**Background**

We clear suspect items for transport police and build our own field equipment. Many calls are aboard buses, trains and aircraft, where our large robots don't fit the aisle and a technician still has to walk in. We need a tracked bomb disposal robot with an arm, a gripper, a disruptor and a raised camera. We will build 60 a year and service them ourselves.

**Goals**

- Drive down an aisle, climb stairs of 35° (175 mm rise) and reach 6 km/h on the flat.
- Lift 8 kg at full reach over the front, on level ground.
- Reach 900 mm ahead of the tracks, and 1,400 mm above the floor.
- Grasp objects up to 130 mm across with at least 150 N, and turn them without limit, as when unscrewing a cap.
- Carry our disruptor ready to fire while the gripper works.
- Give an overview from at least 750 mm above the floor; this camera must lower by hand.
- Work for 2 hours at an average draw of 150 W.

**Constraints**

- Width: 500 mm at most.
- Length: 1,000 mm at most over tracks and handles, without arm and lowered camera.
- Mass: 73 kg with batteries, disruptor and sights, for two people to carry.
- Supply: 24 V, to suit our chargers. Battery ventilation to IEC 62485-2.
- The battery must be exchanged in the field without tools.
- Disruptor: recoilless, 25 mm barrel, 2.1 kg, fired electrically. It throws a counter-charge of water to the rear.
- No single wrong command or failed part may fire the disruptor. A stop control on the robot must cut all drives.
- Outdoor use in rain, mud and grit.

The designer's answer:

## What the aisle and the 8 kg ask for

The robot is narrow and its arm is long, so balance governs the layout as much as strength does.

- **Shoulder, arm level:** the load takes 8 × 9.81 × 1.27 m = 100 N·m. The arm itself, about 19 kg centred 0.6 m out, takes 112. Together that is 212 N·m.
- **Elbow:** 8 × 9.81 × 0.86 = 67 N·m, plus about 13 kg at 0.37 m = 47. Together 114 N·m.
- **Stairs:** at an estimated 83 kg, 83 × 9.81 × sin 35° = 467 N, or 27 N·m a side at the track's 115 mm pitch radius.

## Choices that shape the robot

| Question | Taken | Rejected | Why it loses |
|---|---|---|---|
| Wheels in each track | three, 301 mm apart | two at the ends | Nosings lie 175 / sin 35° = 305 mm apart; a free span of 602 mm would take two of them between its wheels |
| Battery | two 12 V, 18 Ah lead blocks at the rear | lithium, about 7 kg lighter | 7 × 0.415 / 1.22 takes 2.4 kg off a tipping load of about 10.7 kg and leaves almost no margin over 8 |
| Shoulder | worm, then planetary stage | worm alone | The 36-tooth bronze wheel bears 63 N·m, not 212 |
| Elbow | two chains, then planetary stages | chains alone | Each chain would pull 65 / 0.033 = 2.0 kN, almost half its breaking load; now it pulls 0.41 kN |
| Grip motor | behind the roll joint | in the claw, with a slip ring | An 80 mm motor there adds 6 N·m at shoulder, elbow and wrist and puts contacts in the mud |

## Tracks and hull

The tracks are 74 mm wide and the robot 446 mm. Each side has a 350 W gear motor and a 25:35 spur pair to the rear axle. Teeth under the cleats enter notches in the rear tyre, so the drive doesn't rely on friction. Skids catch the track between wheels after 29 mm of give. The front axle brackets slide 8 mm each way, and a screw reached from the front tensions the track.

Hull sides and belly are 5052, which keeps useful strength beside a weld. The decks are bolted 6061.

## Arm, joint by joint

| Axis | Needs | Gives |
|---|---|---|
| Track, each | 27 N·m on stairs | 14.5 × 1.4 = 20 continuous, 60 peak |
| Turret | 212 × sin 8° = 30 N·m on an 8° slope | 64 rated; 5 × 25 × 0.55 = 69 from the motor |
| Shoulder | 212 N·m | 240 rated; 63 × 67/17 × 0.96 = 238 at the bronze wheel's limit |
| Elbow | 114 N·m | 130 rated; 10 × 26/9 × 84/17 × 0.92 = 131 at the bronze wheel's limit |
| Wrist | 32 N·m | 50 rated; 6.5 × 15 × 0.58 = 57 from the motor |
| Claw roll | 8 kg held 100 mm off line: 8 N·m | 14 rated; 8 × 2 × 0.95 = 15 from the motor |
| Grip | 150 N | 750 × 57 / 213 = 200 N at each tip |
| Pan, tilt | 1 kg held 50 mm off: 0.5 N·m | 1 |

The two-start worms are efficient enough to be driven backwards, so brakes on the motors hold the four arm joints.

The turret's crossed roller bearing sees 2 × 212 / 0.085 = 5.0 kN from the arm's moment, against 29.5 kN static. Two 8 mm dowels pass the shoulder's 240 N·m into the right cheek, with 240 / (2 × 0.047) = 2.6 kN each.

## A claw that rolls beside a loaded barrel

Two motors sit behind the roll joint. One turns the claw. The other turns an M12 screw on the same axis, whose nut swings both fingers. No wire enters the claw, so it rolls without end. The grip motor has to run along with the roll, or the fingers would move.

The rolling claw reaches 90 mm from the arm's plane. The barrel therefore lies 109 mm out, which leaves 4 mm beside its muzzle cap.

## How sixty a year are made

Sixty sets don't repay dies, so shapes suit sheet cutting, three-axis milling and bar turning. Pocket corners are rounded for the cutter. Of the pieces that aren't bought, only the track, an endless corded belt, has a mould.

| Pieces | Material | Process |
|---|---|---|
| Hull sides, belly, skids, battery case | 5052-H32 | laser, bend, weld; sides pocketed |
| Decks, end plates, flat covers | 6061-T6 | laser, then drill and mill |
| Link and forearm halves, cheeks, housings | 6061-T6 | mill |
| Rims, turntable, axle housings | 6061-T6 | turn, mill |
| Worm boxes, yoke, fingers, wrist cheeks | 7075-T6 | mill |
| Axles, most shafts, sprockets, spur and ring gears | 42CrMo4 | turn; hob, mill or broach |
| Planets and suns, the shoulder's with its shaft | 16MnCr5 | turn, hob, case-harden, grind |
| Grip nut, pan pinion | phosphor bronze | mill; turn and hob |
| Grease pan, chain shoes, arm rest | acetal | mill |
| Tracks | CR rubber with cord | mould |

Motors, worm sets, bearings, chains, tyres, cameras, radio, batteries and disruptor are bought.

## Wires through moving joints

Arm wires rise through a 40 mm way in the turret, go once round the shoulder axis as a loose loop, and enter the link through a 17 mm bore. At the elbow they swing in a slot. The head pans on a slip ring, and a coiled lead serves the mast. The firing pair is screened and has its own plugs.

## Building and servicing it

1. Weld the hull. Fit axles, drives, rear plate, boards and power shelf.
2. Fit the rear deck with its mast, then the battery pack.
3. Build the arm on its front deck and lower both as one.
4. Close the front plate, then add wrist, claw, disruptor and tracks.

Two hatches open onto fuses and contactor. With the front plate off, a hand reaches the hull boards' plugs. The pack lifts out by a strap after four thumb screws, and its plug parts by itself.

## Check against the brief

| Target | Verdict |
|---|---|
| Width 500, length 1,000 mm | met: 446 and about 870, or about 920 with the rear camera and its lead |
| Mass 73 kg | **missed: about 83 kg estimated**; the pack has to be carried apart, which leaves about 83 − 2 × 5.4 = 72 kg, to be weighed; the arm then stays raised, and carrying the robot so is to be tried. Does the buyer accept two loads? |
| Stairs 35° | peak torque suffices; grip, balance and motor heat to be tested |
| 6 km/h | met: 16.1 rad/s × 0.115 m × 3.6 = 6.7 km/h |
| 8 kg at full reach over the front | joints suffice; tipping at about 10.7 kg to be tested |
| 900 mm ahead, 1,400 mm up | met: 1,088 and 1,595 |
| Jaw 130 mm, 150 N | opens to 156 mm at the tips, with at least 185 N throughout; the jaws then spread by 20° each, so the hold on wide round objects is to be tested |
| Endless turning | met, for objects that stay within 94 mm of the claw's line; beyond that they meet the barrel |
| Disruptor ready while gripping | 4 mm of clearance at rest; play and sag under load to be tested |
| Overview at 750 mm, lowered by hand | met: 868 mm |
| 24 V; 2 h at 150 W | 432 Wh × 0.8 / 150 = 2.3 h; to be tested. Do the buyer's chargers suit sealed lead blocks, and keep to the 5 A of the charge socket's wires? |
| Battery exchange without tools | met while the pack can still raise the arm; **missed with a dead pack**, until a fresh one has raised the arm through its lead in a test |
| IEC 62485-2 | area met: each vent opens 3.1 cm², and the duct under one of them 0.785 × 1.8² = 2.5; 28 × 0.05 × 12 × 8 × 18 / 1,000 = 2.4 is asked; layout **missed**: both vents lie in the lid, 0.2 m apart, and the standard wants the openings in opposite walls or 2 m apart; a plastic tube leads one of them down to the pack's floor, but its outer end stays beside the other vent, so that end must move to an opposite wall, unless an assessor accepts this layout; the air exchange is to be tested |
| Safe firing | key, separate radio channel and processor must agree; a fault analysis of the firing circuit, part by part, and fault tests due |
| Stop control | opens the drives' contactor; the head's motors have their own supply from the controller board, whose circuit has to cut that too; to be tested |
| Rain, mud and grit | gaskets and seals fitted; to be tested |

Weak spots; whatever needs a test, a chart or an answer stays open:

- More than 30° to the side, the controller must keep the claw within 1 m of the turret axis and the wrist within 0.7 m, or 8 kg may tip the robot; these limits are to be tried with that load before release.
- Stairs load the drive motors above their continuous rating, so long flights need pauses. The track controller times these by the motors' heat, and sets both brakes as soon as a motor loses its current, or the robot might roll back down when a hot breaker opens. The brakes hold 3 × 14 × 1.4 = 59 N·m a side, against 27; to be tested on stairs.
- The stowed arm lies over the pack. If the pack is dead, a charger must power the arm before the pack comes out. For the field, each robot comes with a lead from the fresh pack to the charge socket, limited to the 5 A that the wires there are meant for; the model below doesn't have it. The shoulder takes at most 4.6 × 112 / 240 = 2.1 A and the electronics 35 / 24 = 1.5; whether a flat pack leaves them that much is to be tested.
- The lowered mast overhangs the rear by about 540 mm. It has to stand upright on stairs: its end lies 0.67 m behind the rear axle and would dip by 0.67 × sin 35° = 0.38 m, onto the floor at the foot of the flight.
- The elbow chains have waisted plates; straight-sided ones would touch the small sprockets' hubs.
- The disruptor's counter-charge leaves over the right rear deck, where an aerial stands, so firing poses need their own chart. The controller blocks firing outside it, or the water might throw pieces of the aerial and cut the radio link; a failed angle encoder then blocks firing too. The chart itself is **missed** so far: it has to be worked out from the spread of the water in trial shots, and the model below doesn't have it. That holds up the robot's release, and so do the lead's test on a flat pack, the layout of the pack's vents, the fault analysis of the firing circuit and the buyer's answers on two loads and on the chargers.

design.py (build123d, millimetres) builds the pieces and their assembly, and ends with product, the parts list, where each made piece names the folder of its shop programs. Its other words: bodies: what moves as one, the first standing still; joins: how the copies of a body hold; joints: a tree, each at 0 in the pose drawn; stops: copies that meet at the end of a range; loops: pins that close a linkage; couples: gears, screws, belts and cables; rolls: how it runs on the floor; order: each copy with the way it comes from, and how far; show: about six seconds of the product at work; along: threaded on before the wire is fixed; yearly: how many are made in a year; spec: the ratings, loads, sizes and flows of such a product; drives: what moves each axis; tools: tool points with their payload; harnesses: wires and cables with their ends, holds and runs, cut to length. Part 1 of 7:

FILE: design.py
"""Tracked bomb disposal robot: six wheels in two tracks, a turret arm with claw and disruptor mount, and a camera mast.

It faces -y and its left side is +x.
"""

import math
from contextlib import contextmanager
from functools import cache

from build123d import *


def polar(r, angle, about=(0, 0)):
    return (about[0] + r * math.cos(math.radians(angle)), about[1] + r * math.sin(math.radians(angle)))


def bolt_circle(d, count, start=0, about=(0, 0)):
    return [polar(d / 2, start + k * 360 / count, about) for k in range(count)]


def grid(xs, ys):
    return [(x, y) for x in xs for y in ys]


def both(half, middle=0):
    return (middle - half, middle + half)


# ---- Standards
PITCH = {2.5: 0.45, 3: 0.5, 4: 0.7, 5: 0.8, 6: 1, 8: 1.25, 12: 1.75}
CLEARANCE = {2.5: 2.9, 3: 3.4, 4: 4.5, 5: 5.5, 6: 6.6, 8: 9}
CAP_HEAD = {2.5: 4.5, 3: 5.5, 4: 7, 5: 8.5, 6: 10, 8: 13}  # ISO 4762
BUTTON_HEAD = {2.5: 4.7, 3: 5.7, 4: 7.6, 5: 9.5, 6: 10.5, 8: 14}  # ISO 7380
SUNK_HEAD = 2.24  # ISO 10642, times the thread
HEX_HEAD, NUT_H = {5: 8, 6: 10, 8: 13}, {5: 4.7}  # ISO 4017 and 4032
KEYS = {10: (3, 3, 1.8), 14: (5, 5, 3), 15: (5, 5, 3), 20: (6, 6, 3.5), 25: (8, 7, 4)}  # DIN 6885 by shaft: width, height, depth of seat
CIRCLIPS = {8: (7.6, 0.8), 10: (9.6, 1), 12: (11.5, 1), 14: (13.4, 1), 20: (19, 1.2), 42: (44.5, 1.75)}  # DIN 471 and 472: groove, thickness
BEARINGS = {6004: (20, 42, 12), 6005: (25, 47, 12), 6801: (12, 21, 5), 6811: (55, 72, 9), 6902: (15, 28, 7), 7002: (15, 32, 9), 7901: (12, 24, 6)}
BEARING_KINDS, BEARING_FLANGE = {6004: "sealed ball bearing 6004-2RS", 6005: "sealed ball bearing 6005-2RS", 6801: "sealed flanged ball bearing F6801", 6811: "sealed thin ball bearing 6811",
                                 7002: "angular contact ball bearing 7002 A", 7901: "angular contact ball bearing 7901 A"}, (23, 1.1)
NEEDLES = {"HK0810": (8, 12, 10, 1.5, 15, 0.5), "HK2012": (20, 26, 12, 2, 26, 1)}  # bore, outside, width, needle, needles, wall
THRUST_BEARING = (12, 21, 5)
CHAIN_05B = dict(pitch=8, roller=5, inside=3, outside=8.6, plate=7.1, tooth=2.7)  # ISO 606; outside is over the pins
LEAD_IN, PRESS, HARD_PRESS, SEAL_PRESS, STRETCH = 0.5, 0.02, 0.03, 0.2, 0.025
PUSH_FIT, SLIP, RUNNING, GRIND = 0.02, 0.03, 0.04, 0.3  # on the diameter: play of a bearing pushed on by hand, of a slip fit and of a journal, and the stock for grinding
DOWEL_D, DOWEL_SLIP, DOWEL_SLOT = 4, 4.03, 4.06  # a dowel is tight in one piece and slides in the other
FOAM, FOAM_GAP, DRAIN_D = (10, 5), 3.5, 3.4  # sealing strip, squeezed by 30%
CABLE_SEAL, BUS_D, BULKHEAD = 12, 5.5, 4  # a square split grommet, its bore and the wall that it sits in
SEAL_SQUEEZE, BOOT_STRETCH = 0.5, 0.06  # on each face of the grommet, and of the boot's bore
SEATS = {number: (round(outside - PRESS, 2), width) for number, (bore, outside, width) in BEARINGS.items()}
BACKLASH, WORM_BACKLASH = 0.1, 0.03  # of the module, on each gear of a spur or worm pair

# ---- Running gear. Along an axle, sizes count outward from the hull's side.
TYRE_R, TYRE_W, TYRE_NOTCHES = 113, 62, 12
TYRE_SQUEEZE = 1.3  # the taut track presses the tyres in so far
BELT_T, BELT_W, CLEAT_H, CLEAT_FOOT, CLEAT_TOP = 6, 74, 13, 30, 18
TOOTH_FOOT, TOOTH_TOP, TOOTH_H, TOOTH_W = 21, 16, 5, 14  # a drive tooth under each cleat enters the rear tyre's notches
CORD_R = TYRE_R + 2  # the pitch line
LUGS, CLEATS, BELT_TEETH = 16, 32, 128
LUG_W, LUG_T, LUG_H, LUG_SPAN, LUG_BEND, LUG_CORNER = 20, 1.5, 54, 73, 6, 8
LUG_SLOT = (8, 12, 47)  # width, from, to
RIVET_D, RIVET_ROWS, RIVET_FLARE = 5, both(23), 1.1  # the tail is flared flush into the lug, for the tyres run over it
AXLE_Z = TYRE_R + BELT_T + CLEAT_H
AXLE_PITCH = round((CLEATS / TYRE_NOTCHES - 1) * math.pi * CORD_R / 2, 1)
AXLES = {"front": -AXLE_PITCH, "middle": 0, "rear": AXLE_PITCH}
BELT_LENGTH = 4 * AXLE_PITCH + 2 * math.pi * CORD_R
WHEEL_OUT = 53
RIM_R, RIM_LIP_R, RIM_WALL, RIM_BEAD, RIM_HALF = 80, 86, 2.5, 26, 29
RIM_WEB, RIM_BACK, RIM_PILOT, RIB_T, RIB_H, RIBS = 3, 7, 64, 4, 20, 5
HUB_D, HUB_H, RIM_SPIGOT, RIM_WINDOW = 54, 26, 5, 25
RIM_BOLTS = bolt_circle(110, RIBS, 180 / RIBS)
RIM_NOTCHES, RIM_NOTCH, BEAD_SQUEEZE = 10, (13, 22), 1  # lugs in the drive tyre's bore lie in these notches, at 1 MPa under 60 N m, and the lips squeeze its beads
AXLE_D, AXLE_COLLAR, AXLE_BEARINGS = 20, 25, (-3, 21)
GEAR_HUB, GEAR_PLANE = (32, -7, 15), -24
AXLE_KEYS = {"wheel": (65, 22), "gear": (GEAR_PLANE - 2, 20)}  # middle, length
AXLE_HOLE, AXLE_FLANGE, AXLE_FLANGE_T = 76, 98, 5
AXLE_BOLTS = bolt_circle(88, 4, 45)
IDLER_BEARINGS, IDLER_FLANGE_T, IDLER_HEAD, IDLER_GAP = (39, 63), 9, (26, 3), 1
IDLER_BOLTS, IDLER_TRAVEL = grid(both(16), both(33)), 8  # 8 each way takes up 16 of the track's length each way
TENSION_FLAT, TENSION_EAR, TENSION_L = 40, (11, 16), 30  # a screw through an ear of the front plate draws the front bracket forward by its flat
DRIVE_MODULE, DRIVE_TEETH, DRIVE_FACE, DRIVE_HUB = 2, (25, 35), 12, 5
DRIVE_ANGLE = 149
DRIVE_AT = polar(DRIVE_MODULE * sum(DRIVE_TEETH) / 2, DRIVE_ANGLE, (AXLE_PITCH, 0))
DRIVE_D, DRIVE_L, DRIVE_PILOT, DRIVE_SHAFT = 60, 162, 36, 14
DRIVE_BOLT_CIRCLE = 50
MOTOR_PLATE_AT, MOTOR_PLATE_T, MOTOR_POST_D, MOTOR_POSTS = -39, 6, 12, grid(both(36, 252.5), both(57))
SKID_T, SKID_W, SKID_FOOT, SKID_OUT, SKID_LEVELS = 3, 66, 104, 73, (28, -24, -84)
SKID_BOLTS, SKID_BEND, SKID_FLARE = grid(both(12), [16]), 4, 14

# ---- Hull
HULL_HALF, HULL_END, WALL = 133, 358, 8
SKIN, SIDE_POCKETS, SIDE_POCKET_SPAN = 3, [(-258, -173), (-131, -50), (50, 127)], (-60, 54)  # between the seats of axles and skids
FRONT_DECK_POCKETS = [(66, -316, 118, -206), (-48, -94, 48, -60)]
HATCHES, HATCH, HATCH_WAY, HATCH_BOLTS = grid(both(87.5), [-111]), (72, 118, 2), (59, 102, 11), grid(both(30.5), both(53.5))  # beside the stowed arm, over fuses and contactor
HULL_LOW, HULL_CHINE, DECK_Z, HULL_FLAT = 56, 103, 205, 314
BELLY_T, BELLY_Z, BELLY_FLAT, BELLY_ANGLE, BELLY_RISE, BELLY_BEND = 3, 60, 312, 54, 58.5, 6
FLOOR_Z = BELLY_Z + BELLY_T
GASKET_T, DECK_T, DECK_HALF, DECK_END, DECK_SPLIT = 1.5, 10, 137, 360, -50
GASKET_GAP = 0.8 * GASKET_T  # a gasket is squeezed by a fifth
HULL_TOP = DECK_Z - GASKET_GAP
DECK_TOP = DECK_Z + DECK_T
EDGE_ROWS = both(HULL_HALF - WALL / 2)
END_BOLTS = grid(EDGE_ROWS, (116, 188))
FRONT_DECK_BOLTS = grid(EDGE_ROWS, (-325, -250, -160, -65)) + grid(both(65), [WALL / 2 - HULL_END])
REAR_DECK_BOLTS = grid(EDGE_ROWS, (-35, 90, 215, 305)) + grid((-70, 30), [HULL_END - WALL / 2])
RAIL, RAIL_Z, RAIL_BOLTS = (400, 16, 6), 62, (-185, 0, 185)
SIDE_SCREWS = grid((155, 171), [174])  # they shut two tapped points for accessories
BUMPER_Z, BUMPER_H, BUMPER_BOLTS, TOW_EYES = 124, 18, both(77), grid(both(60), [-14])
LATCH_X, LATCH_Z, LATCH_BOLTS, KEEPER_BOLTS = both(105), 165, grid(both(15), (-18, 12, 24)), grid(both(7), [14])
FRONT_CAMERA_Z, FRONT_CAMERA_D, FRONT_CAMERA_BOLTS, BEZEL = 170, 40, grid(both(20), both(20)), (156, 54, 2)
DECK_BLOCK, DECK_BLOCKS, DECK_BLOCK_BOLTS, HULL_DRAIN = (22, 10, 18), grid(both(111), [-329]), grid(both(7), [0]), [(104, -296)]
SWITCH_HOLE, SWITCH_PANEL = 16.2, 3
PANEL = {"Emergency stop button": (88, 174), "Charge socket": (88, 127), "Arming switch": (-88, 174), "Main switch": (-88, 127)}
TRACK_DRIVER, TRACK_DRIVER_Z, TRACK_DRIVER_BOLTS = (90, 84, 26), 158, grid(both(38), both(38))
HULL_VENT = [(-100, 285)]
SHELF_Z, SHELF_T, SHELF_POST_D, SHELF_POSTS = 116, 5, 12, grid((-70, 40), [-156]) + grid(both(27), [-45])
CONTACTOR_AT, FUSE_AT, POWER_BOLTS, POWER_STUDS = (68, -111), (106, -111), grid([0], both(32)), grid([0], both(16))
CONTACTOR, FUSE, POLE_H, LUG_RING, UNIT_FOOT = (40, 32), (22, 12), 4, 1, 5.5
FEED_FUSES, BREAKERS = [(-110.5, -125), (-87.5, -97)], {"Left": (-55, 296), "Right": (23, 296)}
SHELF_TIES, SIDE_TIES, SIDE_TIE_Z = {"supply": (-18, -105), "signals": (-46, -105)}, {"Left": (-115, 27, 170), "Right": (10, 90, 170)}, 193
LEAD_TIES, LEAD_LEVELS, BELLY_TIES = (40, 170), {"plus": 114, "minus": 99, "charging": 85}, grid((60, -30), [-26])
PLATE_TIE = (285, 91)  # on the left motor plate: it keeps the charging lead's slack off the drive gear
BOARD_T, BOARD_LIFT, BOARD_CORNER, BOARD_HOLE, STANDOFF_HOLE = 1.6, 4, 3, 2.7, 4.2
DRIVER, CONTROLLER = (72, 44), (150, 66)
DRIVER_HOLES = grid(both(DRIVER[0] / 2 - 3.5), both(DRIVER[1] / 2 - 3.5))
CONTROLLER_HOLES = grid((3.5 - CONTROLLER[0] / 2, 0, CONTROLLER[0] / 2 - 3.5), both(CONTROLLER[1] / 2 - 3.5))
DRIVER_PLUGS = {"J1": (-28, 4.5), "J2": (28, -4.5), "J3": (-9.5, 16), "J4": (18.5, 16), "J5": (-23, -17.5), "J6": (-11, -17.5), "J7": (15.5, -17.5)}  # pin 1
CONTROLLER_PLUGS = {"J1": (54, 27), "J2": (-62, 27), "J3": (-44, -25), "J4": (20, -25), "J5": (-47, 27), "J6": (-36, 27), "J7": (-20, -27), "J8": (-14, 27), "J9": (10, 27),
                    "J10": (-60, -25), "J11": (-47, 19)}
BOARD_TRAY_T, BOARD_TRAY_BOLTS = 3, grid(both(80), (-254, -192))
HULL_DRIVERS, CONTROLLER_AT = grid(both(39), [-282]), (0, -219)
AUDIO_AT, AUDIO_H, AUDIO_BOLTS, INTERCOM_BOLTS = (0, -104), 46, grid(both(43), [0]), grid(both(24), [0])
REST_AT, REST, REST_TOP, REST_BOLTS, HANDLE_D, LID_HANDLE_Z = (0, 40), (50, 60), 271.5, grid(both(15), [0]), 16, 250
BUFFER, BUFFER_AT = (30, 20), [(0, 6)]
RADIO_AT, RADIO, RADIO_BOLTS = (-20, 275), (80, 84, 34), grid(both(45), both(30))
AERIAL_POST_AT, AERIAL_POST_H, AERIAL_PIVOT, AERIAL_POST_BOLTS = (-116, 340), 124, 112, grid([0], both(10))
RADIO_GUARD_Z = 24
REAR_HANDLE, REAR_HANDLE_AT, HANDLE_SPIGOT = (20, 120), (HULL_END + 62, 222), 13  # 50 clear of the deck for a gloved hand
HANDLE_BRACKET_T, HANDLE_BOLT_Z = 10, (140, 180)
HANDLE_BOLTS = grid(both((REAR_HANDLE[1] + HANDLE_BRACKET_T) / 2), HANDLE_BOLT_Z)
GROMMET_HOLE, HEAD_PORT_D, DECK_GROMMETS = 12, 6.5, [(54, 298), (36, 318)]
AUDIO_WAY, RADIO_WAY, RADIO_SLOT = (-15, -132), (-20, 303), (28, 14, 5)

# ---- Battery pack: a welded case that hangs in the rear deck, breathes to the outside and plugs itself in as it is lowered
BATTERY, BATTERY_POLES = (167, 181, 77), grid(both(78), [65])  # 12 V 18 Ah block on its side, its poles forward; the two lie back to back, one on the other
BATTERY_PAD, PAD_GAP = (90, 15, 10), 7  # foam, squeezed by 30%: it holds blocks that are 2 over or under size
PACK_T, PACK_LOW, PACK_BACK, PACK_ROOM, PACK_PLAY = 2, 65, 206, 42, 1.5  # as far back as the drives allow, to balance the arm
PACK_HALF, POLE_FACE, STACK_Z = (BATTERY[1] + PAD_GAP) / 2 + PACK_T, PACK_BACK - PACK_T - PAD_GAP - BATTERY[0], PACK_LOW + PACK_T + BATTERY[2]
PACK_FRONT = POLE_FACE - PACK_ROOM - PACK_T
PACK_FRAME_Z, PACK_FRAME_T, PACK_RIM, PACK_SCREWS = DECK_TOP + FOAM_GAP, 6, 16, grid(EDGE_ROWS, (20, 165))
PACK_TOP, LID_Z, LID_T, LID_SKIN = PACK_FRAME_Z + 2.5, PACK_FRAME_Z + PACK_FRAME_T, 6, 2.5
LID_ROWS = (PACK_FRONT - PACK_RIM / 2 - 1, PACK_BACK + PACK_RIM / 2 + 1)
LID_BOLTS = grid(both(PACK_HALF + PACK_RIM / 2 + 1), (*LID_ROWS, 56, 136)) + grid(both(40), LID_ROWS)
LID_POCKETS, LID_PADS, PACK_VENTS, PACK_VENT_D = [(-11, 27), (55, 100), (116, 203)], grid(both(46), (78, 140)), [(-48, 6), (60, 178)], 25
VENT_DUCT = (18, 20, 14, 12)  # bore, outside, width and height of the slots in its foot
STRAP_Y, STRAP_BOLTS = 108, grid(both(75), [0])
STOP_X, STOP_T, STOP_SPAN, STOP_BOLTS = -26, 10, (90, 200), (105, 185)
SOCKET, SOCKET_Z, SOCKET_BOLTS, SOCKET_BOSS, SOCKET_WAY = (40, 20, 52), 172, grid(both(13), [0]), 10, 33
PLUG_Y, PLUG_PINS, PLUG_PIN, PLUG_BOLTS, PLUG_STUDS = PACK_FRONT - 11, both(10), (6, 16), grid(both(27), [0]), grid([0], (-44, -20))
PACK_FUSE_STUD = [(26, 0)]

# ---- Worm stages. Origin on the wheel's axis; the worm lies along X at Y = -centres.
LARGE = dict(name="Large", box="Large", module=2, worm=22, face=24, bearing=7002, span=28, half=21, tang=5, motor=38, bolt=4, bolts=grid(both(16), both(16)), foot=5, feet=grid((-23, 0, 23), [-15]))
SMALL = dict(name="Small", box="Small", module=1.5, worm=18, face=20, bearing=7901, span=22, half=16.5, tang=4, motor=32, bolt=3, bolts=grid(both(12), both(16)), foot=4, feet=grid(both(18), [-15]))
MEDIUM = SMALL | dict(name="Wrist", module=2, face=16, tang=5)
JOINT_MOTORS = {"Turret motor": (LARGE, 112), "Shoulder motor": (LARGE, 150), "Small joint motor": (SMALL, 118), "Wrist motor": (MEDIUM, 110)}  # stage, length
TURRET_TEETH, SHOULDER_TEETH, ARM_TEETH, STARTS, WHEEL_BORE = 50, 36, 30, 2, 25
BOX_HALF, BOX_END, MOTOR_FLANGE, TANG_L = 20, 3, 5, 5
RING_T, RINGS = 5, {"Turret": (84, 94), "Shoulder": (22, 38), "Elbow": (56, 64), "Wrist": (36, 44)}
READER, READER_BOLTS, READER_GAP = (11.5, 18, 6), grid([8.5], both(6)), 0.5
RING_LIFT = (READER[2] - RING_T) / 2  # a magnet ring lies so far above its reader's foot, in the reader's middle plane

# ---- Planetary stages behind the shoulder's and the elbow's worms. Levels count outward from the arm's middle plane.
PLANET_MODULE, SUN_TEETH, PLANET_TEETH, PLANET_PIN = 1, 17, 25, 8
RING_TEETH, PLANET_CIRCLE = SUN_TEETH + 2 * PLANET_TEETH, PLANET_MODULE * (SUN_TEETH + PLANET_TEETH)
RING_GEAR_R, CARRIER_SEAT = 38, (27, 36)
SHOULDER_GEAR = dict(name="Shoulder", pins=bolt_circle(PLANET_CIRCLE, 4), screws=bolt_circle(PLANET_CIRCLE, 4, 45), pin=(17, 50), planet=(38.8, 22), needles=("HK0810", 0.5, 11.5),
                     ring=(38.5, 61.1), tail=[(16, RING_GEAR_R, 37), (52, 27, 7)], dowel=8, dowels=grid([42], both(21)), bolt=6, bolts=grid([44], both(8)))
ELBOW_GEAR = dict(name="Elbow", pins=bolt_circle(PLANET_CIRCLE, 4), screws=bolt_circle(PLANET_CIRCLE, 4, 45), pin=(21.2, 32), planet=(37, 10), needles=("HK0810", 0),
                  ring=(36, 47), tail=[(10, RING_GEAR_R, 37), (40, 27, 6), (46, 12, 6)], dowel=DOWEL_D, dowels=grid([34], both(24)), bolt=4, bolts=grid([39.5], both(14)))
SHOULDER_CARRIER, CARRIER_WINDOW, SUN_TAIL = (64, 67), 32, 10  # diameter and top
ELBOW_CARRIER_TOP, ELBOW_PILOT, SUN_JOURNAL, SUN_END, SUN_SQUARE = 36.8, 29, 12, 8, 9

# ---- Turret
TURRET_Y, TABLE_D, TABLE_Z, TABLE_TOP, TABLE_HUB, TURRET_BORE = -248, 180, 218, 235, 75, 40
SLEW = dict(bore=55, outside=120, width=15, race=85, inner=bolt_circle(65, 8, 22.5), outer=bolt_circle(105, 8, 22.5), screw=5, sink=5.4)
SLEW_Z, TURRET_WHEEL_Z, TURRET_WHEEL_BORE = DECK_Z + 1 - SLEW["width"], 168, 52
TURRET_MOUNT_BOLTS, READER_BRACKET_BOLTS = grid([-98], (-28, 0, 28)), grid(both(6), [70])
TURRET_DOWELS, BOX_DOWELS, BOX_DOWEL_D = grid([-98], both(42)), grid((-33, 11.5), [-15]), 5  # they set the worm's centres and carry its 2400 N
SUMP_R, SUMP_SPAN, SUMP_WALL, CHIMNEY = 55.5, (142, 175), 2.5, (40, 46, 168)  # the grease pan; its chimney for the cables: bore, outside, top
CABLE_COVER = (66, 48, 1.5)  # its ends lie under the cheeks
TABLE_WEB, TABLE_SKIN = 46, 4  # hollowed from below, ahead of the cheeks and behind them
SHOULDER_Z, CHEEK_R, CHEEK_IN, CHEEK_OUT, COVER_T = 322, 44, 27, 72, 3
CHEEK_FOOT = TABLE_TOP - SHOULDER_Z
CHEEK_BOLTS, CHEEK_DOWELS, CHEEK_CABLE = grid(both(30), (37, 62)), grid(both(30), [49.5]), 48
CHEEK_COVER_BOLTS, CHEEK_FLOOR = grid(both(41), (-66, 0)) + [(0, 41)], 45
CHEEK_ROOM, CHEEK_TIE = 34, (-17, 60)  # from this tie the cables go once round the shoulder's axis, as a clock spring
CHEEK_LAMP, LAMP, LAMP_BOLTS, LAMP_LEAD = (-27, 37), (10, 44, 5), grid([0], both(18.5)), -11
TRUNNION_BORE, TRUNNION_FLANGE, TRUNNION_BOLTS = 17, 46, bolt_circle(37, 4, 45)
SHOULDER_KEY, LINK_BOSS, SHOULDER_REST = (0, 22), 14, -23

# ---- Lower link. Origin on the shoulder, X along its back, Z to the left.
LINK_L, LINK_ANGLE, LINK_KINK, LINK_HALF, LINK_WALL = 415, 28, 6, 26, 5
ELBOW = polar(LINK_L, -LINK_KINK)
LINK_BACK = [(-48, 42, 44), (-48, -71.5, 10), (228, -71.5, 80)]
LINK_BODY = [*LINK_BACK, (438, -125, 8), (443, -103, 3), (406, -82, 10), (386, -72, 10), (74, 42, 60)]
LINK_PLATE = [*LINK_BACK, (438, -125, 8), (466, 0, 41), (300, -14, 60), (215, 7, 10), (196, -2, 10), (74, 42, 60)]
LINK_ROOM = [(-44.5, 39, 40), (-44.5, -12, 4.5), (-35, -18, 3), (-35, -26, 3), (-44.5, -26, 4.5), (-44.5, -68, 4.5), (200, -68, 10), (235, -62, 20), (330, -86, 4.5),
             (330, -58.5, 4.5), (200, -14, 20), (140, 2, 5), (131, 17.5, 5), (73, 39, 50)]
LINK_PORCH, LINK_SEAL = [(334, -87, 4.5), (398, -103, 6), (402, -86, 4.5), (378, -75, 10), (334, -60, 4.5)], (332, -73.3)  # a drained room outside the sealed one
LINK_WINDOW = [(55.5, -60, 5), (218, -58, 5), (218, -29, 5), (131, -20, 5), (131, 14.5, 5), (120, 18.5, 5), (55.5, 18.5, 5)]
LINK_COVER, LINK_COVER_BOLTS = [(52, -70, 3), (232, -69, 4), (232, -22, 4), (167, -10, 60), (52, -10, 3)], [(226, -28), (226, -62), (184, -64), (120, -64.5), (60, -65), (150, -15.5)]
LINK_HATCH, LINK_HATCH_BOLTS, THIN_T = [(46.5, -16, 4.2), (140, -16, 4.2), (140, 15.5, 4.2), (107, 27.5, 4.2), (46.5, 27.5, 4.2)], [(51, 8), (90, 23), (135.5, 2)], 2
LINK_BOLTS = [(152, 6), (215, -14), (290, -41), (250, -71), (320, -89.2), (425, -112)]
LINK_HEEL_BOLT, LINK_DOWELS, LINK_BOARD = [(-41, -21)], [(172, 0), (412, -98)], (90, -5)
DUCT_END, DUCT_DEPTH, DUCT_BOLTS, DUCT_GRIP = 42, 5.5, grid([34], both(13)), 4  # keeps the cables off the worm wheel, and clamps them in its mouth
LINK_TIES, LINK_VENT = {"link middle": (215, -36)}, [(197, 10)]

# ---- Forearm. Origin on the elbow, X forward, Z to the right.
FOREARM_ANGLE, FOREARM_HALF, FOREARM_ROOM, FOREARM_LEDGE, HUB_SLOT = 12, 20.5, 16.5, 10.5, 6.5
ELBOW_TEETH, ELBOW_LINKS, JACK_L, JACK_ANGLE = (26, 9), 56, 150.3, 9.5
JACK, WRIST = polar(JACK_L, JACK_ANGLE), (488, -34.5)
FOREARM_DECK = 24
FOREARM_BODY = [(-34, 30, 33), (-34, -33, 33), (440, -33, 12), (458, -72, 26), (534, -72, 37), (534, 29, 8), (384, 29, 5), (378, FOREARM_DECK, 5),
                (198, FOREARM_DECK, 4.5), (196, 36, 8), (175, 56, 15), (132, 56, 40)]
FOREARM_NOSE = [(56, -23.5, 6), (104, -23.5, 5), (110, -27.5, 5), (190, -27.5, 5), (196, -23.5, 5), (441, -23.5, 6), (461, -68.7, 22), (530.5, -68.7, 33.5), (530.5, 25, 4.5), (447, 25, 5), (441, 20.5, 5)]
FOREARM_WAYS = [*FOREARM_NOSE, (193, 20.5, 3), (191, 35, 6), (173, 52, 12), (126, 52, 10), (100, 43, 3), (76, 43, 3), (74, 35, 3), (56, 32, 6)]
FOREARM_BAYS = [*FOREARM_NOSE, (338, 20.5, 4.5), (335, 10, 3), (193, 10, 3), (188, 37, 4.5), (165, 37, 4.5), (166, 15, 4), (161, 8.5, 4), (136, 8.5, 4), (130, 14.5, 4.5), (113, 14.5, 3), (110, 11, 3), (56, 11, 3)]
FOREARM_PORCH, FOREARM_SEAL = (28, -21, 52, 21, 7.5), (54, 0)  # a drained room outside the sealed one
FOREARM_SKIN, FOREARM_POCKETS = 2.2, [(88, -30, 110, 8), (222, -30, 280, 8), (296, -30, 344, 8), (372, -9, 408, 18)]
FOREARM_BOLTS = [(36, -28.2), (215, -28.2), (349, -28.2), (433, -28.2), (60, 39), (400, 24.7), (435, 24.7)]
FOREARM_DOWELS = [(80, -28.2), (415, -28.2)]
FOREARM_EXIT, FOREARM_HATCH = (88, 45), 289
FOREARM_CAP, FOREARM_PAD, FOREARM_PAD_AT = 404, (21, 32, 5), (321, 7)
NOSE_SCREWS, NOSE_SINK, NOSE_RECESS = [(436, -3), (392, -14)], 1, (483, 2, 512, 13, 4.5)
FOREARM_TIES = {"wrist angle": (422, -18, -FOREARM_ROOM)}
ELBOW_CHAIN_AT, ELBOW_SPROCKET_W = 57.8, 6
SHOE_R, SHOE_AT, SHOE, SHOE_FLOOR = 25, (75, 38.2), (18, 9.2, 10), 3.5  # each run of chain has its shoe, which a set screw moves 5 further in
JACK_D, JACK_END, JACK_SPROCKET_W, WRIST_SQUARE = 15, 10, 22, 11
CASE_IN, CASE_FLOOR, CASE_OUT, CASE_R, CASE_ROOM = 27, 29.5, 63, (44, 22), (39, 17)  # the case's X runs from the elbow to the jack shaft
CASE_BOLTS, CASE_LEAD = grid((105, 123), [0]), [(114, 0)]
CASE_COVER_BOLTS = [polar(41.5, a) for a in (-100, 100, 180)] + grid([108], both(26))
JUNCTION, JUNCTION_AT, JUNCTION_FLOOR = (174, 54, 40), (FOREARM_HATCH, -3), 3
JUNCTION_BOLTS, JUNCTION_LID_BOLTS, JUNCTION_BOARDS = grid((-68, 40), both(15.5, -3)), grid(both(83.5), both(23.5)), both(44)

# ---- Tool mount and sights, in the forearm's frame
BARREL_D, BARREL_AT, BARREL_SPAN, BREECH = 25, (4, 109), (224, 868), (45, 90)  # the rolling claw reaches 90 from the arm's plane
BREECH_SOCKET = BARREL_SPAN[0] - 45
TOWERS, TOWER_W, TOWER_HALF, CLAMP_ROWS = (312, 388), 18, 26, both(19)
MOUNT_BOLTS, MOUNT_DOWELS = [(288, 15), (329, 16), (288, -28), (366, -28)], [(298, 15), (357.5, -28)]
SIGHT_SPAN, SIGHT_H, SIGHT_SIDES = (300, 437), 56, (36, 60)
SIGHT_Y = 44
SIGHT_BOLTS, SIGHT_COVER_BOLTS = grid(TOWERS, [48]), grid((305, 431), both(23, SIGHT_Y + SIGHT_H / 2))
SIGHT_LAMP, SIGHT_LENS, SIGHT_CAMERA_D, SIGHT_PORT = (SIGHT_Y + 30, 44), (SIGHT_Y + 28, 54.5), 8.5, (404, SIGHT_Y + 14)
SIGHT_SCREWS = grid(both(16, SIGHT_LENS[0]), [SIGHT_LENS[1]])
FINDER, FINDER_AT, FINDER_PLATE_T, FINDER_BOLTS = (114, 30, 60), (367, 76), 4, grid(both(40), [8])
FINDER_PLATE_BOLTS = grid((332, 368), [49])
LASER_AT, LASER_D, LASER_CLAMP = (38, 118), 20, (412, 424)

# ---- Wrist and claw. X forward, Z to the right; the wrist's axis lies at WRIST_AXIS, and the claw's line lower.
WRIST_ANGLE, WRIST_AXIS, CLAW_DROP = 7, (-8, -5.5), 32
WRIST_IN, WRIST_OUT, WRIST_BACK, WRIST_HALF = 21.5, 29.5, -48, 38
PINCH_AT, PINCH_TOP, PINCH_SLIT, PINCH_ROOT = (-17, 13), 19, 2.2, -17  # a screw across the slit draws each cheek tight on its square
GEARCASE_SPAN, GEARCASE_FLOOR, GEARCASE_SIDES, GEAR_COVER_T = (68, 90), 73, (-68, 37), 5
GEARCASE_BOLTS, HOOD_FRONT_BOLTS, HOOD_BOLTS = grid(both(25.5), both(32)), grid([-62], both(34)), grid([-43], both(33, -CLAW_DROP))
CLAW_MODULE, CLAW_TEETH, CLAW_FACE, GRIP_PLANE, ROLL_PLANE = 1, (32, 64), 7, 74, 82  # a turn of the motor's absolute encoder is half a turn of the two-fold claw
MESH_STEP = 360 / sum(CLAW_TEETH)  # motors on these steps have their pinions' set screws toward the side wall
CLAW_MOTORS = {"Roll": dict(angle=43.5 * MESH_STEP, d=32, length=104, shaft=8, screw=78), "Grip": dict(angle=53.5 * MESH_STEP, d=26, length=80, shaft=6, screw=85)}
CLAW_MOTOR_BOLTS, CLAW_MOTOR_PILOT, MOTOR_SHAFT, MOTOR_FLAT = bolt_circle(20, 3, 90), 11, 6, 0.5
CLAW_CENTRES = CLAW_MODULE * sum(CLAW_TEETH) / 2
ROLL_PINION_AT = polar(CLAW_CENTRES, CLAW_MOTORS["Roll"]["angle"])
ROLL = dict(bore=20, outside=70, width=12, race=41.5, inner=bolt_circle(28, 6, 30), outer=bolt_circle(57, 6), screw=3, sink=4.5)
ROLL_AT = GEARCASE_SPAN[1] + GEAR_COVER_T
YOKE_AT, YOKE_W = ROLL_AT + ROLL["width"], 30
YOKE = [(YOKE_AT + 1, 42, 40), (128, 87, 26), (162, 87, 13), (162, 62, 10), (138, 54, 10), (124, 28, 20)]
FINGER_PIVOT, FINGER_PIN, FINGER_W, PIVOT_D, NUT_PIN_D = (147, 73), (138, 17), 14, 8, 5
FINGER = [(133, 90, 12), (200, 66, 80), (255, 31.5, 10), (273, 31.5, 4), (288, 22, 2), (288, 3, 2), (260, 3, 3), (240, 22, 30), (190, 50, 40), (156, 48, 16), (145, 10, 5), (131, 10, 5)]
FINGER_WINDOWS = [((170, 66), (188, 60)), ((201, 53.5), (216, 45.5)), ((228, 38.5), (242, 30))]
TIP = [(262, 2), (360, 2), (360, 12, 3), (305, 17, 60), (274, 32, 4), (262, 32)]
TIP_W, TIP_BOLTS, TIP_SLOT, PAD_T = 26, grid([269], (9, 25.5)), (6, 12), 2
TIP_PIN_D = 5  # two fitted barrels in reamed holes carry the grip, with 1400 N each in double shear
SCREW_D, SCREW_PITCH, SCREW_SQUARE, NUT_SPAN, GRIP_TRAVEL = 12, PITCH[12], 6, (130, 146), 20
SCREW_BUSH_D = 15
GUARD_T, GUARD_BOLTS = 3, grid(both(34, 16), [-32])
CAMERA, CAMERA_BOLTS, CLAW_CAMERA_AT, CAMERA_SPACER = (82, 42, 42), grid((-30, -5), [0]), (59, -12), 8

# ---- Mast, from its hinge, and head, from the underside of the pan base
MAST_AT, MAST_W, MAST_WALL, MAST_TUBE = (95, 340, 270), 55, 3, (60, 363)
HEEL_HALF, HEEL_R, MAST_PIN_D, MAST_LOCK, PLUNGER_STROKE = 19.5, 18, 8, 40, 8.5
FOOT_BOLTS = grid(both(18), (-18, 2))
FRICTION_WASHER, FRICTION_SEAT, QUADRANT_T = (9, 32, 2), 1.3, 6  # the fork squeezes the washers by a quarter, and their drag holds the mast at any angle
MAST_BOLT_ROWS = (MAST_TUBE[0] + 12, MAST_TUBE[1] - 12)
POST_D, POST_SPAN, COLLAR_TOP = 35, (340, 454), 388
BRACKET_Z, BRACKET_T, STUB_AT, REAR_CAMERA_AT = 108, 10, (-8, -52), (-35, 78)
COIL_AT, COIL_R, COIL_D, COIL_PITCH, COIL_TURNS, COIL_Z, COIL_TAIL = (-45, -16), 10, 6, 11, 17, 152, 22
COIL_CLIPS = (COIL_Z - 14, COIL_Z + COIL_PITCH * COIL_TURNS + 14)
PAN_AT, NECK_D, NECK_H, SPINDLE_D, SPINDLE_BORE, SPINDLE_FOOT = (-58, 0, 478), 28, 18, 12, 8.5, -70
HEAD_SPAN, HEAD_HALF, PAN_BASE_H, PAN_FLOOR, PAN_PLATE_T = (-40, 77), 19, 24, 3, 2
HEAD_DECK = PAN_BASE_H + PAN_PLATE_T
PAN_TEETH, PAN_FACE, PAN_PLANE, SPINDLE_COLLAR = 22, 5, 4, 14.5  # module 1
HEAD_MOTOR, HEAD_MOTOR_BOLTS = (46, 32, 25), grid((-8, 25), both(9))
PAN_HOOD_BOLTS, TILT_POST_BOLTS, PAN_PORT = grid([28], both(15.5)), grid((50, 67), both(14)), (6, 18)
PAN_SCREWS, PAN_ROOM = grid((-17, 14, 39), [18]), 16
SLIP_RING_L, SLIP_RING_TOP, PAN_TIE = 26, -6, (13, 0)  # a capsule in the spindle's bore
TILT_POST, TILT_Z, TILT_COVER_BOLTS = (43, 74), 120, grid(both(15.5), (50, 78)) + [(0, 139)]
ZOOM_CASE, ZOOM_SPAN, LENS_X, WINDOW_D = (-36, 41, 32), (-44, 52), -3, 40
ZOOM_FRONT_BOLTS, ZOOM_BOLTS, ZOOM_LAMP = grid((-32, 37), both(28)), grid(both(20.5, LENS_X), both(11.5)), 33


# ======== Sketches
def outline(*corners):
    """A face through (x, y) corners; a third number rounds that corner."""
    points, ends = [Vector(c[0], c[1]) for c in corners], []
    for k, corner in enumerate(corners):
        here, r = points[k], corner[2] if len(corner) > 2 else 0
        back, on = (points[k - 1] - here).normalized(), (points[(k + 1) % len(points)] - here).normalized()
        half = math.radians(back.get_angle(on)) / 2
        ends.append([here + back * (r / math.tan(half)), here + (back + on).normalized() * (r / math.sin(half) - r), here + on * (r / math.tan(half))] if r else [here])
    return closed(ends)


def closed(runs):
    """A face from points and three-point arcs in turn, joined by straight lines."""
    edges = []
    for before, run in zip([runs[-1], *runs], runs):
        if (Vector(before[-1]) - Vector(run[0])).length > 1e-6:
            edges.append(Edge.make_line(before[-1], run[0]))
        if len(run) == 3:
            edges.append(Edge.make_three_point_arc(*run))
    face = Face(Wire(edges))
    return face if face.normal_at().Z > 0 else -face


def rect(x0, y0, x1, y1, r=0):
    return outline((x0, y0, r), (x1, y0, r), (x1, y1, r), (x0, y1, r))


def centred(w, h, r=0, at=(0, 0)):
    return rect(at[0] - w / 2, at[1] - h / 2, at[0] + w / 2, at[1] + h / 2, r)


def disc(d, at=(0, 0)):
    return Face(Wire.make_circle(d / 2, Plane((*at, 0))))


def lobe(a, ra, b, rb):
    """Two circles and their common tangents."""
    way = math.degrees(math.atan2(b[1] - a[1], b[0] - a[0]))
    off = math.degrees(math.acos((ra - rb) / math.dist(a, b)))
    return closed([[polar(ra, way + t, a) for t in (off, 180, -off)], [polar(rb, way + t, b) for t in (-off, 0, off)]])


def about_x(corners):
    return [*corners, *[(c[0], -c[1], *c[2:]) for c in reversed(corners)]]


def about_y(corners):
    return [*corners, *[(-c[0], *c[1:]) for c in reversed(corners)]]


def blended(sketch, r, where):
    """Rounds the corners of a sketch whose x lies between two values."""
    face = sketch.face()
    return face.fillet_2d(r, [v for v in face.vertices() if where[0] < v.X < where[1]])


def involute_teeth(module, teeth, backlash=BACKLASH, above=1, below=1.25):
    """20 degree teeth, the first on +X."""
    pitch = module * teeth / 2
    base, root, tip = pitch * math.cos(math.radians(20)), pitch - below * module, pitch + above * module
    unrolled = lambda r: math.tan(math.acos(base / r)) - math.acos(base / r)
    half = lambda r: math.degrees((math.pi / 2 - backlash) / teeth + unrolled(pitch) - unrolled(max(r, base)))
    low, runs = max(base, root), []
    flank = (low, (low + tip) / 2, tip)
    for k in range(teeth):
        at = k * 360 / teeth
        runs += [[polar(root, at - half(root))], [polar(r, at - half(r)) for r in flank], [polar(r, at + half(r)) for r in flank[::-1]], [polar(root, at + half(root))]]
    return closed(runs)


def pitch_radius(chain, teeth):
    return chain["pitch"] / 2 / math.sin(math.pi / teeth)


def sprocket_teeth(chain, teeth):
    """Roller seats with straight flanks, the first seat on +X."""
    seat, runs = 0.51 * chain["roller"], []
    for k in range(teeth):
        at = k * 360 / teeth
        arc = [polar(seat, at + 180 + t, polar(pitch_radius(chain, teeth), at)) for t in (58, 0, -58)]
        runs += [[polar(1.3 * seat, at - 32, arc[0])], arc, [polar(1.3 * seat, at + 32, arc[2])]]
    return closed(runs)


# ======== Features, each used inside a BuildPart
FRONT_VIEW = Plane((0, 0, 0), (1, 0, 0), (0, -1, 0))  # sketch in (x, z)


def pad(sketch, start, end, along="Z", mode=Mode.ADD):
    """Extrudes a sketch between two levels: drawn in (x, y) along Z, (y, z) along X, (x, z) along Y."""
    plane, low = {"Z": (Plane.XY, min(start, end)), "X": (Plane.YZ, min(start, end)), "Y": (FRONT_VIEW, -max(start, end))}[along]
    extrude(plane.offset(low) * sketch, amount=abs(end - start), dir=plane.z_dir, mode=mode)


def pocket(sketch, start, end, along="Z"):
    pad(sketch, start, end, along, Mode.SUBTRACT)


def turned(*section):
    """Revolves (diameter, z) corners about Z; a third number chamfers that corner."""
    points, corners = [Vector(c[0] / 2, c[1]) for c in section], []
    for k, corner in enumerate(section):
        near = [points[k] + (p - points[k]).normalized() * corner[2] for p in (points[k - 1], points[(k + 1) % len(points)])] if len(corner) > 2 else [points[k]]
        corners += [(p.X, p.Y) for p in near]
    revolve(Plane.XZ * outline(*corners), Axis.Z)


def spots(points, level, out="+Z"):
    """Places on a face that looks toward out; the points are drawn as for pad."""
    sign, axis = int(out[0] + "1"), "XYZ".index(out[1])
    normal = [sign * (k == axis) for k in range(3)]
    return [Plane((*p[:axis], level, *p[axis:]), (0, 1, 0) if axis == 0 else (1, 0, 0), normal).location for p in points]


def shifted(points, by):
    return [(x + by[0], y + by[1]) for x, y in points]


def swung(points, angle):
    return [polar(math.hypot(x, y), angle + math.degrees(math.atan2(y, x))) for x, y in points]


def drilled(places, d, depth):
    with Locations(*places):
        Cylinder(d / 2, depth, align=(Align.CENTER, Align.CENTER, Align.MAX), mode=Mode.SUBTRACT)


def tapped(places, size, depth):
    drilled(places, size, depth)


def cleared(places, size, depth):
    drilled(places, CLEARANCE[size], depth)


def coned(places, small, large):
    with Locations(*places):
        Cone(small / 2, large / 2, (large - small) / 2, align=(Align.CENTER, Align.CENTER, Align.MAX), mode=Mode.SUBTRACT)


def countersunk(places, size, depth):
    cleared(places, size, depth)
    coned(places, CLEARANCE[size], SUNK_HEAD * size)


def counterbored(places, size, depth, sink):
    cleared(places, size, depth)
    drilled(places, CAP_HEAD[size] + 1, sink)


def seated(places, d, depth):
    """A bore that fits, with its lead-in."""
    drilled(places, d, depth)
    coned(places, d, d + 2 * LEAD_IN)


def dowelled(pair, side):
    """Holes in the face z = 0 of a half: tight below it; above it one slides and one is a slot."""
    if side < 0:
        return drilled(spots(pair, 0), DOWEL_D, 7)
    way = math.degrees(math.atan2(pair[1][1] - pair[0][1], pair[1][0] - pair[0][0]))
    drilled(spots(pair[:1], 0, "-Z"), DOWEL_SLIP, 7)
    pocket(lobe(polar(-0.5, way, pair[1]), DOWEL_SLOT / 2, polar(0.5, way, pair[1]), DOWEL_SLOT / 2), 0, 7)


def keyway_top(shaft):
    return shaft / 2 + KEYS[shaft][1] - KEYS[shaft][2] + 0.2


def keyway(shaft, start, end, pair=False):
    pocket(rect(-keyway_top(shaft) * pair, -KEYS[shaft][0] / 2, keyway_top(shaft), KEYS[shaft][0] / 2), start, end)


def key_outline(shaft, middle, length, tight=0):
    r = (KEYS[shaft][0] - tight) / 2
    return lobe((0, middle - length / 2 + r), r, (0, middle + length / 2 - r), r)


def keyseat(shaft, middle, length, sides=(1,)):
    for side in sides:
        pocket(key_outline(shaft, middle, length, PRESS), side * (shaft / 2 - KEYS[shaft][2]), side * (shaft / 2 + 1), "X")


def squared(across, start, end):
    pocket(disc(3 * across) - centred(across, across), start, end)


def circlip_groove(shaft, start, way):
    """Corners for turned: a groove that begins at start and is passed in that way along z."""
    groove, thick = CIRCLIPS[round(shaft)]
    end = start + way * (thick + 0.1)
    return [(shaft, start), (groove, start), (groove, end), (shaft, end)]


ORIGIN = [(0, 0)]


# ======== Standard parts
@cache
def make_screw(kind, size, length):
    """The head bears on z = 0."""
    with BuildPart() as screw:
        pad(disc(size), -length, 0)
        top = {"Cap": size, "Button": 0.55 * size, "Hex": 0.66 * size}.get(kind, 0)
        if kind == "Cap":
            turned((0, 0), (CAP_HEAD[size], 0), (CAP_HEAD[size], top, 0.1 * size), (0, top))
        elif kind == "Button":
            turned((0, 0), (BUTTON_HEAD[size], 0), (BUTTON_HEAD[size], 0.2 * top), (0.8 * BUTTON_HEAD[size], 0.65 * top), (0.8 * size, top), (0, top))
        elif kind == "Countersunk":
            turned((0, 0), (SUNK_HEAD * size, 0), (0, -SUNK_HEAD * size / 2))
        if kind == "Hex":
            pad(outline(*bolt_circle(HEX_HEAD[size] / math.cos(math.pi / 6), 6)), 0, top)
        else:
            pocket(outline(*bolt_circle(0.7 * size, 6)), top - 0.4 * size, top)
    return screw.part


@cache
def make_nut(size):
    with BuildPart() as nut:
        pad(outline(*bolt_circle(HEX_HEAD[size] / math.cos(math.pi / 6), 6)) - disc(size), 0, NUT_H[size])
    return nut.part


@cache
def make_ring(bore, outside, width):
    """A washer, spacer, seal, bush or magnet ring, standing on z = 0."""
    with BuildPart() as ring:
        pad(disc(outside) - disc(bore), 0, width)
    return ring.part


def make_bush(bore, outside, width):
    return make_ring(bore + RUNNING, outside + HARD_PRESS, width)


def make_needle_bearing_cup(name):
    bore, outside, width, needle, count, wall = NEEDLES[name]
    with BuildPart() as cup:
        Cylinder(outside / 2, width)
        fillet(cup.edges().filter_by(GeomType.CIRCLE), 0.8 * wall)  # drawn and rolled over
        Cylinder(outside / 2 - wall, width - 2 * wall, mode=Mode.SUBTRACT)
        Cylinder(bore / 2 + 0.2 * needle, width, mode=Mode.SUBTRACT)  # the lips keep the cage in
    return Pos(0, 0, width / 2) * cup.part


def make_needle_bearing_needles(name):
    bore, outside, width, needle, count, wall = NEEDLES[name]
    middle, room = (bore + needle) / 2, width - 2 * wall
    with BuildPart() as needles:
        Cylinder(middle + 0.25 * needle, room - 0.2)  # the cage
        Cylinder(middle - 0.2 * needle, room, mode=Mode.SUBTRACT)
        with PolarLocations(middle, count):
            Cylinder(needle / 2 - 0.01, room - 0.4 * needle - 0.6)
    return Pos(0, 0, width / 2) * needles.part


@cache
def make_pin(d, length):
    with BuildPart() as pin:
        turned((0, 0), (d, 0, 0.4), (d, length, 0.4), (0, length))
    return pin.part


@cache
def make_bearing(number, ring):
    bore, outside, width = BEARINGS[number]
    race = bore + 0.32 * (outside - bore)
    with BuildPart() as part:
        pad(disc(race) - disc(bore) if ring == "inner" else disc(outside) - disc(race + 0.1), 0, width)
        if "angular" in BEARING_KINDS.get(number, ""):  # the row of balls is drawn as a bead on the outer ring
            with Locations((0, 0, width / 2)):
                Torus(race / 2 + 0.5, 1.5 if ring == "outer" else 1.55, mode=Mode.ADD if ring == "outer" else Mode.SUBTRACT)
        if ring == "outer" and "flanged" in BEARING_KINDS.get(number, ""):
            pad(disc(BEARING_FLANGE[0]) - disc(race + 0.1), width - BEARING_FLANGE[1], width)
    return part.part


@cache
def make_key(shaft, length, form="A"):
    """Lies in its seat on the +X side of a shaft along Z; form B has square ends."""
    with BuildPart() as key:
        floor = shaft / 2 - KEYS[shaft][2]
        pad(key_outline(shaft, 0, length) if form == "A" else centred(KEYS[shaft][0], length), floor, floor + KEYS[shaft][1], "X")
    return key.part


@cache
def make_circlip(size):
    groove, thick = CIRCLIPS[size]
    free = size - 6 if groove > size else groove + 0.22 * size
    with BuildPart() as clip:
        pad(disc(max(groove, free)) - disc(min(groove, free)), 0, thick)
        pocket(rect(-size, -size / 10, 0, size / 10), 0, thick)
    return clip.part


def crossed_roller_ring(sizes, ring):
    race, width = sizes["race"], sizes["width"]
    track = lambda d: [(d, width), (d, width / 2 + 3), (d + 6, width / 2), (d, width / 2 - 3), (d, 0)]
    with BuildPart() as part:
        if ring == "inner":
            turned((sizes["bore"], 0, LEAD_IN), (sizes["bore"], width, LEAD_IN), *track(race - 0.1))
            cleared(spots(sizes["inner"], width), sizes["screw"], width)
        else:
            turned((sizes["outside"], 0, LEAD_IN), (sizes["outside"], width, LEAD_IN), *track(race + 0.1))
            counterbored(spots(sizes["outer"], width), sizes["screw"], width, sizes["sink"])
    return part.part


def chain_arcs(off=0):
    """The upper half of the elbow chain's path, so far outside its pins: (centre, radius, from, to) on the large sprocket, the shoe and the small sprocket."""
    (r1, r2), shoe, jack = (pitch_radius(CHAIN_05B, n) for n in ELBOW_TEETH), SHOE_R + CHAIN_05B["plate"] / 2, (JACK_L, 0)
    leaves = lambda at, r, way: math.degrees(math.atan2(SHOE_AT[1], SHOE_AT[0] - at[0]) + way * math.acos((r + shoe) / math.dist(at, SHOE_AT)))
    first, second = leaves((0, 0), r1, 1), leaves(jack, r2, -1)
    return [((0, 0), r1 + off, 180, first), (SHOE_AT, shoe - off, first + 180, second + 180), (jack, r2 + off, second, 0)]


def chain_runs(off=0):
    return [[polar(r, angle, at) for angle in (start, (start + stop) / 2, stop)] for at, r, start, stop in chain_arcs(off)]


def chain_pins():
    """Both sprockets have a seat on the line of their centres."""
    (_, r1, _, first), _, (jack, r2, second, _) = chain_arcs()
    large, shoe, small = chain_runs()
    run = Wire([Edge.make_line(large[-1], shoe[0]), Edge.make_three_point_arc(*shoe), Edge.make_line(shoe[-1], small[0])])
    half, steps = ELBOW_LINKS // 2, [360 / n for n in ELBOW_TEETH]
    off, on = (180 - first) / steps[0], half - second / steps[1]
    upper = [polar(r1, 180 - k * steps[0]) if k <= off else polar(r2, (half - k) * steps[1], jack) if k >= on else tuple(run @ ((k - off) / (on - off)))[:2] for k in range(half + 1)]
    return upper + [(x, -y) for x, y in upper[1:-1]]


@cache
def make_wing_screw():
    with BuildPart() as screw:
        turned((0, -16), (6, -16), (6, 0), (13, 0), (11, 9), (0, 9))
        pad(outline(*about_y([(5, 1), (19, 9, 3), (17, 19, 4), (3, 9)])), -2, 2, "Y")
    return screw.part

@cache
def make_board_standoff():
    with BuildPart() as standoff:
        turned((0, -2.5), (STANDOFF_HOLE + PRESS, -2.5, 0.3), (STANDOFF_HOLE + PRESS, 0), (5.5, 0), (5.5, BOARD_LIFT), (0, BOARD_LIFT))
        tapped(spots(ORIGIN, BOARD_LIFT), 2.5, BOARD_LIFT + 1.5)
    return standoff.part


@cache
def make_tie_mount():
    with BuildPart() as mount:
        pad(centred(10, 10, 1), 0, 0.7)
        pad(centred(8, 3), 0.7, 4)
        pocket(rect(-2.5, 0.7, 2.5, 3.1), -3, 3, "Y")
    return mount.part


@cache
def make_foam_strip(length):
    """Lies along X, its adhesive on z = 0."""
    with BuildPart() as strip:
        pad(centred(length, FOAM[0]), 0, FOAM[1])
    return strip.part


@cache
def make_grommet(hole, wall, bore):
    """Snaps into its hole, and grips the cable."""
    with BuildPart() as grommet:
        turned((bore, 2), (hole + 4, 2, 1), (hole + 4, 0), (hole, 0), (hole, -wall), (1.15 * hole, -wall), (1.15 * hole, -wall - 1.5, 1), (bore, -wall - 1.5))
    return grommet.part


@cache
def make_cable_seal():
    """A square split grommet; the two halves of a link clamp it in their notch."""
    with BuildPart() as seal:
        pad(centred(*[CABLE_SEAL + 2 * SEAL_SQUEEZE] * 2), *both(BULKHEAD / 2))
        for side in (-1, 1):
            pad(centred(CABLE_SEAL + 3, CABLE_SEAL + 3, 1), side * BULKHEAD / 2, side * (BULKHEAD / 2 + 1.5))
        pocket(disc(BUS_D), *both(BULKHEAD))
    return seal.part


@cache
def make_blanking_plug():
    with BuildPart() as plug:
        turned((0, 4), (10, 4, 1), (10, 2.5), (20, 2.5, 1), (20, 0), (GROMMET_HOLE, 0), (GROMMET_HOLE, -4), (1.15 * GROMMET_HOLE, -4), (1.15 * GROMMET_HOLE, -5.5, 1), (0, -5.5))
    return plug.part


@cache
def make_vent_plug():
    with BuildPart() as plug:
        turned((0, -4), (6, -4), (6, 0), (12, 0), (12, 6, 1.5), (0, 6))
    return plug.part


# ======== Hull
def hull_side(pockets):
    """Origin on the middle axle, X to the rear; pockets: the levels between which its inside is lightened."""
    top, end = HULL_TOP - AXLE_Z, HULL_END - WALL
    with BuildPart() as side:
        pad(outline(*about_y([(HULL_FLAT, HULL_LOW - AXLE_Z, 10), (end, HULL_CHINE - AXLE_Z), (end, top)])), 0, WALL)
        drilled(spots([(AXLES["rear"], 0)], WALL), AXLE_HOLE, WALL)
        for front, back in SIDE_POCKETS:
            pocket(rect(front, SIDE_POCKET_SPAN[0], back, SIDE_POCKET_SPAN[1], 11), *pockets)
        tapped(spots(shifted(AXLE_BOLTS, (AXLES["rear"], 0)) + shifted(SIDE_SCREWS, (0, -AXLE_Z)), WALL), 5, WALL)
        for which in ("front", "middle"):
            tapped(spots(shifted(IDLER_BOLTS, (AXLES[which], 0)), WALL), 6, WALL)
        for y in both(AXLE_PITCH / 2):
            tapped(spots(shifted(SKID_BOLTS, (y, 0)), WALL), 5, WALL)
        cleared(spots(MOTOR_POSTS, WALL), 5, WALL)
        tapped(spots(grid(RAIL_BOLTS, [RAIL_Z]), WALL), 4, WALL)
        tapped(spots([(y, WALL / 2) for x, y in FRONT_DECK_BOLTS + REAR_DECK_BOLTS if x == EDGE_ROWS[1]], top, "+Y"), 4, 12)
        for level, out in ((end, "+X"), (-end, "-X")):
            tapped(spots([(z - AXLE_Z, WALL / 2) for x, z in END_BOLTS if x > 0], level, out), 4, 11)
    return side.part


@cache
def make_left_hull_side():
    return hull_side((0, WALL - SKIN))


@cache
def make_right_hull_side():
    return hull_side((SKIN, WALL))


@cache
def make_belly():
    lip = polar(BELLY_RISE, BELLY_ANGLE, (BELLY_FLAT, 0))
    knee = BELLY_FLAT - BELLY_T * math.tan(math.radians(BELLY_ANGLE / 2))
    with BuildPart() as belly:
        pad(outline(*about_y([(BELLY_FLAT, 0, BELLY_BEND + BELLY_T), lip, polar(BELLY_T, BELLY_ANGLE + 90, lip), (knee, BELLY_T, BELLY_BEND)])), *both(HULL_HALF - WALL), "X")
        cleared(spots(SHELF_POSTS, BELLY_T), 5, BELLY_T)
        tapped(spots([p for at in BREAKERS.values() for p in shifted(swung(POWER_BOLTS, 90), at)], BELLY_T), 4, BELLY_T)
        tapped(spots(BOARD_TRAY_BOLTS, BELLY_T), 3, BELLY_T)
        tapped(spots(HULL_DRAIN, BELLY_T), 4, BELLY_T)  # drain, shut by a screw
    return belly.part


def end_plate(deck_bolts):
    """Drawn in (x, height); z = WALL looks forward."""
    pad(rect(-HULL_HALF, HULL_CHINE, HULL_HALF, HULL_TOP, 1), 0, WALL)
    tapped(spots([(x, WALL / 2) for x, y in deck_bolts if x not in EDGE_ROWS], HULL_TOP, "+Y"), 4, 12)
    cleared(spots(END_BOLTS, WALL), 4, WALL)


@cache
def make_front_plate():
    with BuildPart() as plate:
        end_plate(FRONT_DECK_BOLTS)
        pad(centred(2 * (HULL_HALF + TENSION_EAR[0]), TENSION_EAR[1], 3, (0, AXLE_Z)), 0, WALL)
        cleared(spots(grid(both(HULL_HALF + IDLER_FLANGE_T / 2), [AXLE_Z]), WALL), 5, WALL)
        drilled(spots([(0, FRONT_CAMERA_Z)], WALL), FRONT_CAMERA_D + 0.5, WALL)
        cleared(spots(shifted(FRONT_CAMERA_BOLTS, (0, FRONT_CAMERA_Z)), WALL), 3, WALL)
        tapped(spots(grid(BUMPER_BOLTS, [BUMPER_Z + BUMPER_H / 2]), WALL), 6, WALL)
        for x in LATCH_X:
            tapped(spots(shifted(LATCH_BOLTS, (x, LATCH_Z)), WALL), 3, 5.5)
    return plate.part


@cache
def make_rear_plate():
    with BuildPart() as plate:
        end_plate(REAR_DECK_BOLTS)
        drilled(spots(PANEL.values(), WALL), SWITCH_HOLE, WALL)
        drilled(spots(PANEL.values(), WALL), 25, WALL - SWITCH_PANEL)
        tapped(spots(shifted(TRACK_DRIVER_BOLTS, (0, TRACK_DRIVER_Z)), WALL), 4, WALL)
        cleared(spots(HANDLE_BOLTS, WALL), 6, WALL)
    return plate.part


@cache
def make_deck_gasket():
    with BuildPart() as gasket:
        pad(centred(2 * HULL_HALF + 2, 2 * HULL_END + 2, 2) - centred(2 * (HULL_HALF - WALL) - 2, 2 * (HULL_END - WALL) - 2, 2), 0, GASKET_T)
        cleared(spots(FRONT_DECK_BOLTS + REAR_DECK_BOLTS, GASKET_T), 4, GASKET_T)
    return gasket.part


@cache
def make_front_deck():
    turret = (0, TURRET_Y)
    with BuildPart() as deck:
        pad(rect(-DECK_HALF, -DECK_END, DECK_HALF, DECK_SPLIT, 4), 0, DECK_T)
        drilled(spots([turret], 0, "-Z"), TABLE_HUB + 3, DECK_T)
        drilled(spots([turret], 0, "-Z"), SLEW["outside"] + 0.1, 1)
        seated(spots([turret], 1, "-Z"), 90, 8)  # shaft seal 75 x 90 x 7
        tapped(spots(shifted(SLEW["outer"] + TURRET_MOUNT_BOLTS, turret), DECK_T), 5, DECK_T)
        drilled(spots(shifted(TURRET_DOWELS, turret), DECK_T), 8 - HARD_PRESS, DECK_T)
        tapped(spots(shifted(READER_BRACKET_BOLTS, turret) + shifted(AUDIO_BOLTS, AUDIO_AT), DECK_T), 4, DECK_T)
        tapped(spots(shifted(INTERCOM_BOLTS, AUDIO_AT) + [p for x in LATCH_X for p in shifted(KEEPER_BOLTS, (x, -HULL_END))], DECK_T), 3, 7.5)
        drilled(spots([AUDIO_WAY], DECK_T), GROMMET_HOLE, DECK_T)
        cleared(spots(FRONT_DECK_BOLTS + [p for at in DECK_BLOCKS for p in shifted(DECK_BLOCK_BOLTS, at)], DECK_T), 4, DECK_T)
        for corners in FRONT_DECK_POCKETS:
            pocket(rect(*corners, 11), 0, DECK_T - SKIN)
        for at in HATCHES:
            pocket(centred(*HATCH_WAY, at), 0, DECK_T)
            tapped(spots(shifted(HATCH_BOLTS, at), DECK_T), 4, DECK_T)
    return deck.part


@cache
def make_fuse_hatch():
    with BuildPart() as hatch:
        pad(centred(*HATCH[:2], 5), 0, HATCH[2])
        cleared(spots(HATCH_BOLTS, HATCH[2]), 4, HATCH[2])
    return hatch.part


@cache
def make_hatch_gasket():
    with BuildPart() as gasket:
        pad(centred(*HATCH[:2], 5) - centred(*HATCH_WAY), 0, GASKET_T)
        cleared(spots(HATCH_BOLTS, GASKET_T), 4, GASKET_T)
    return gasket.part
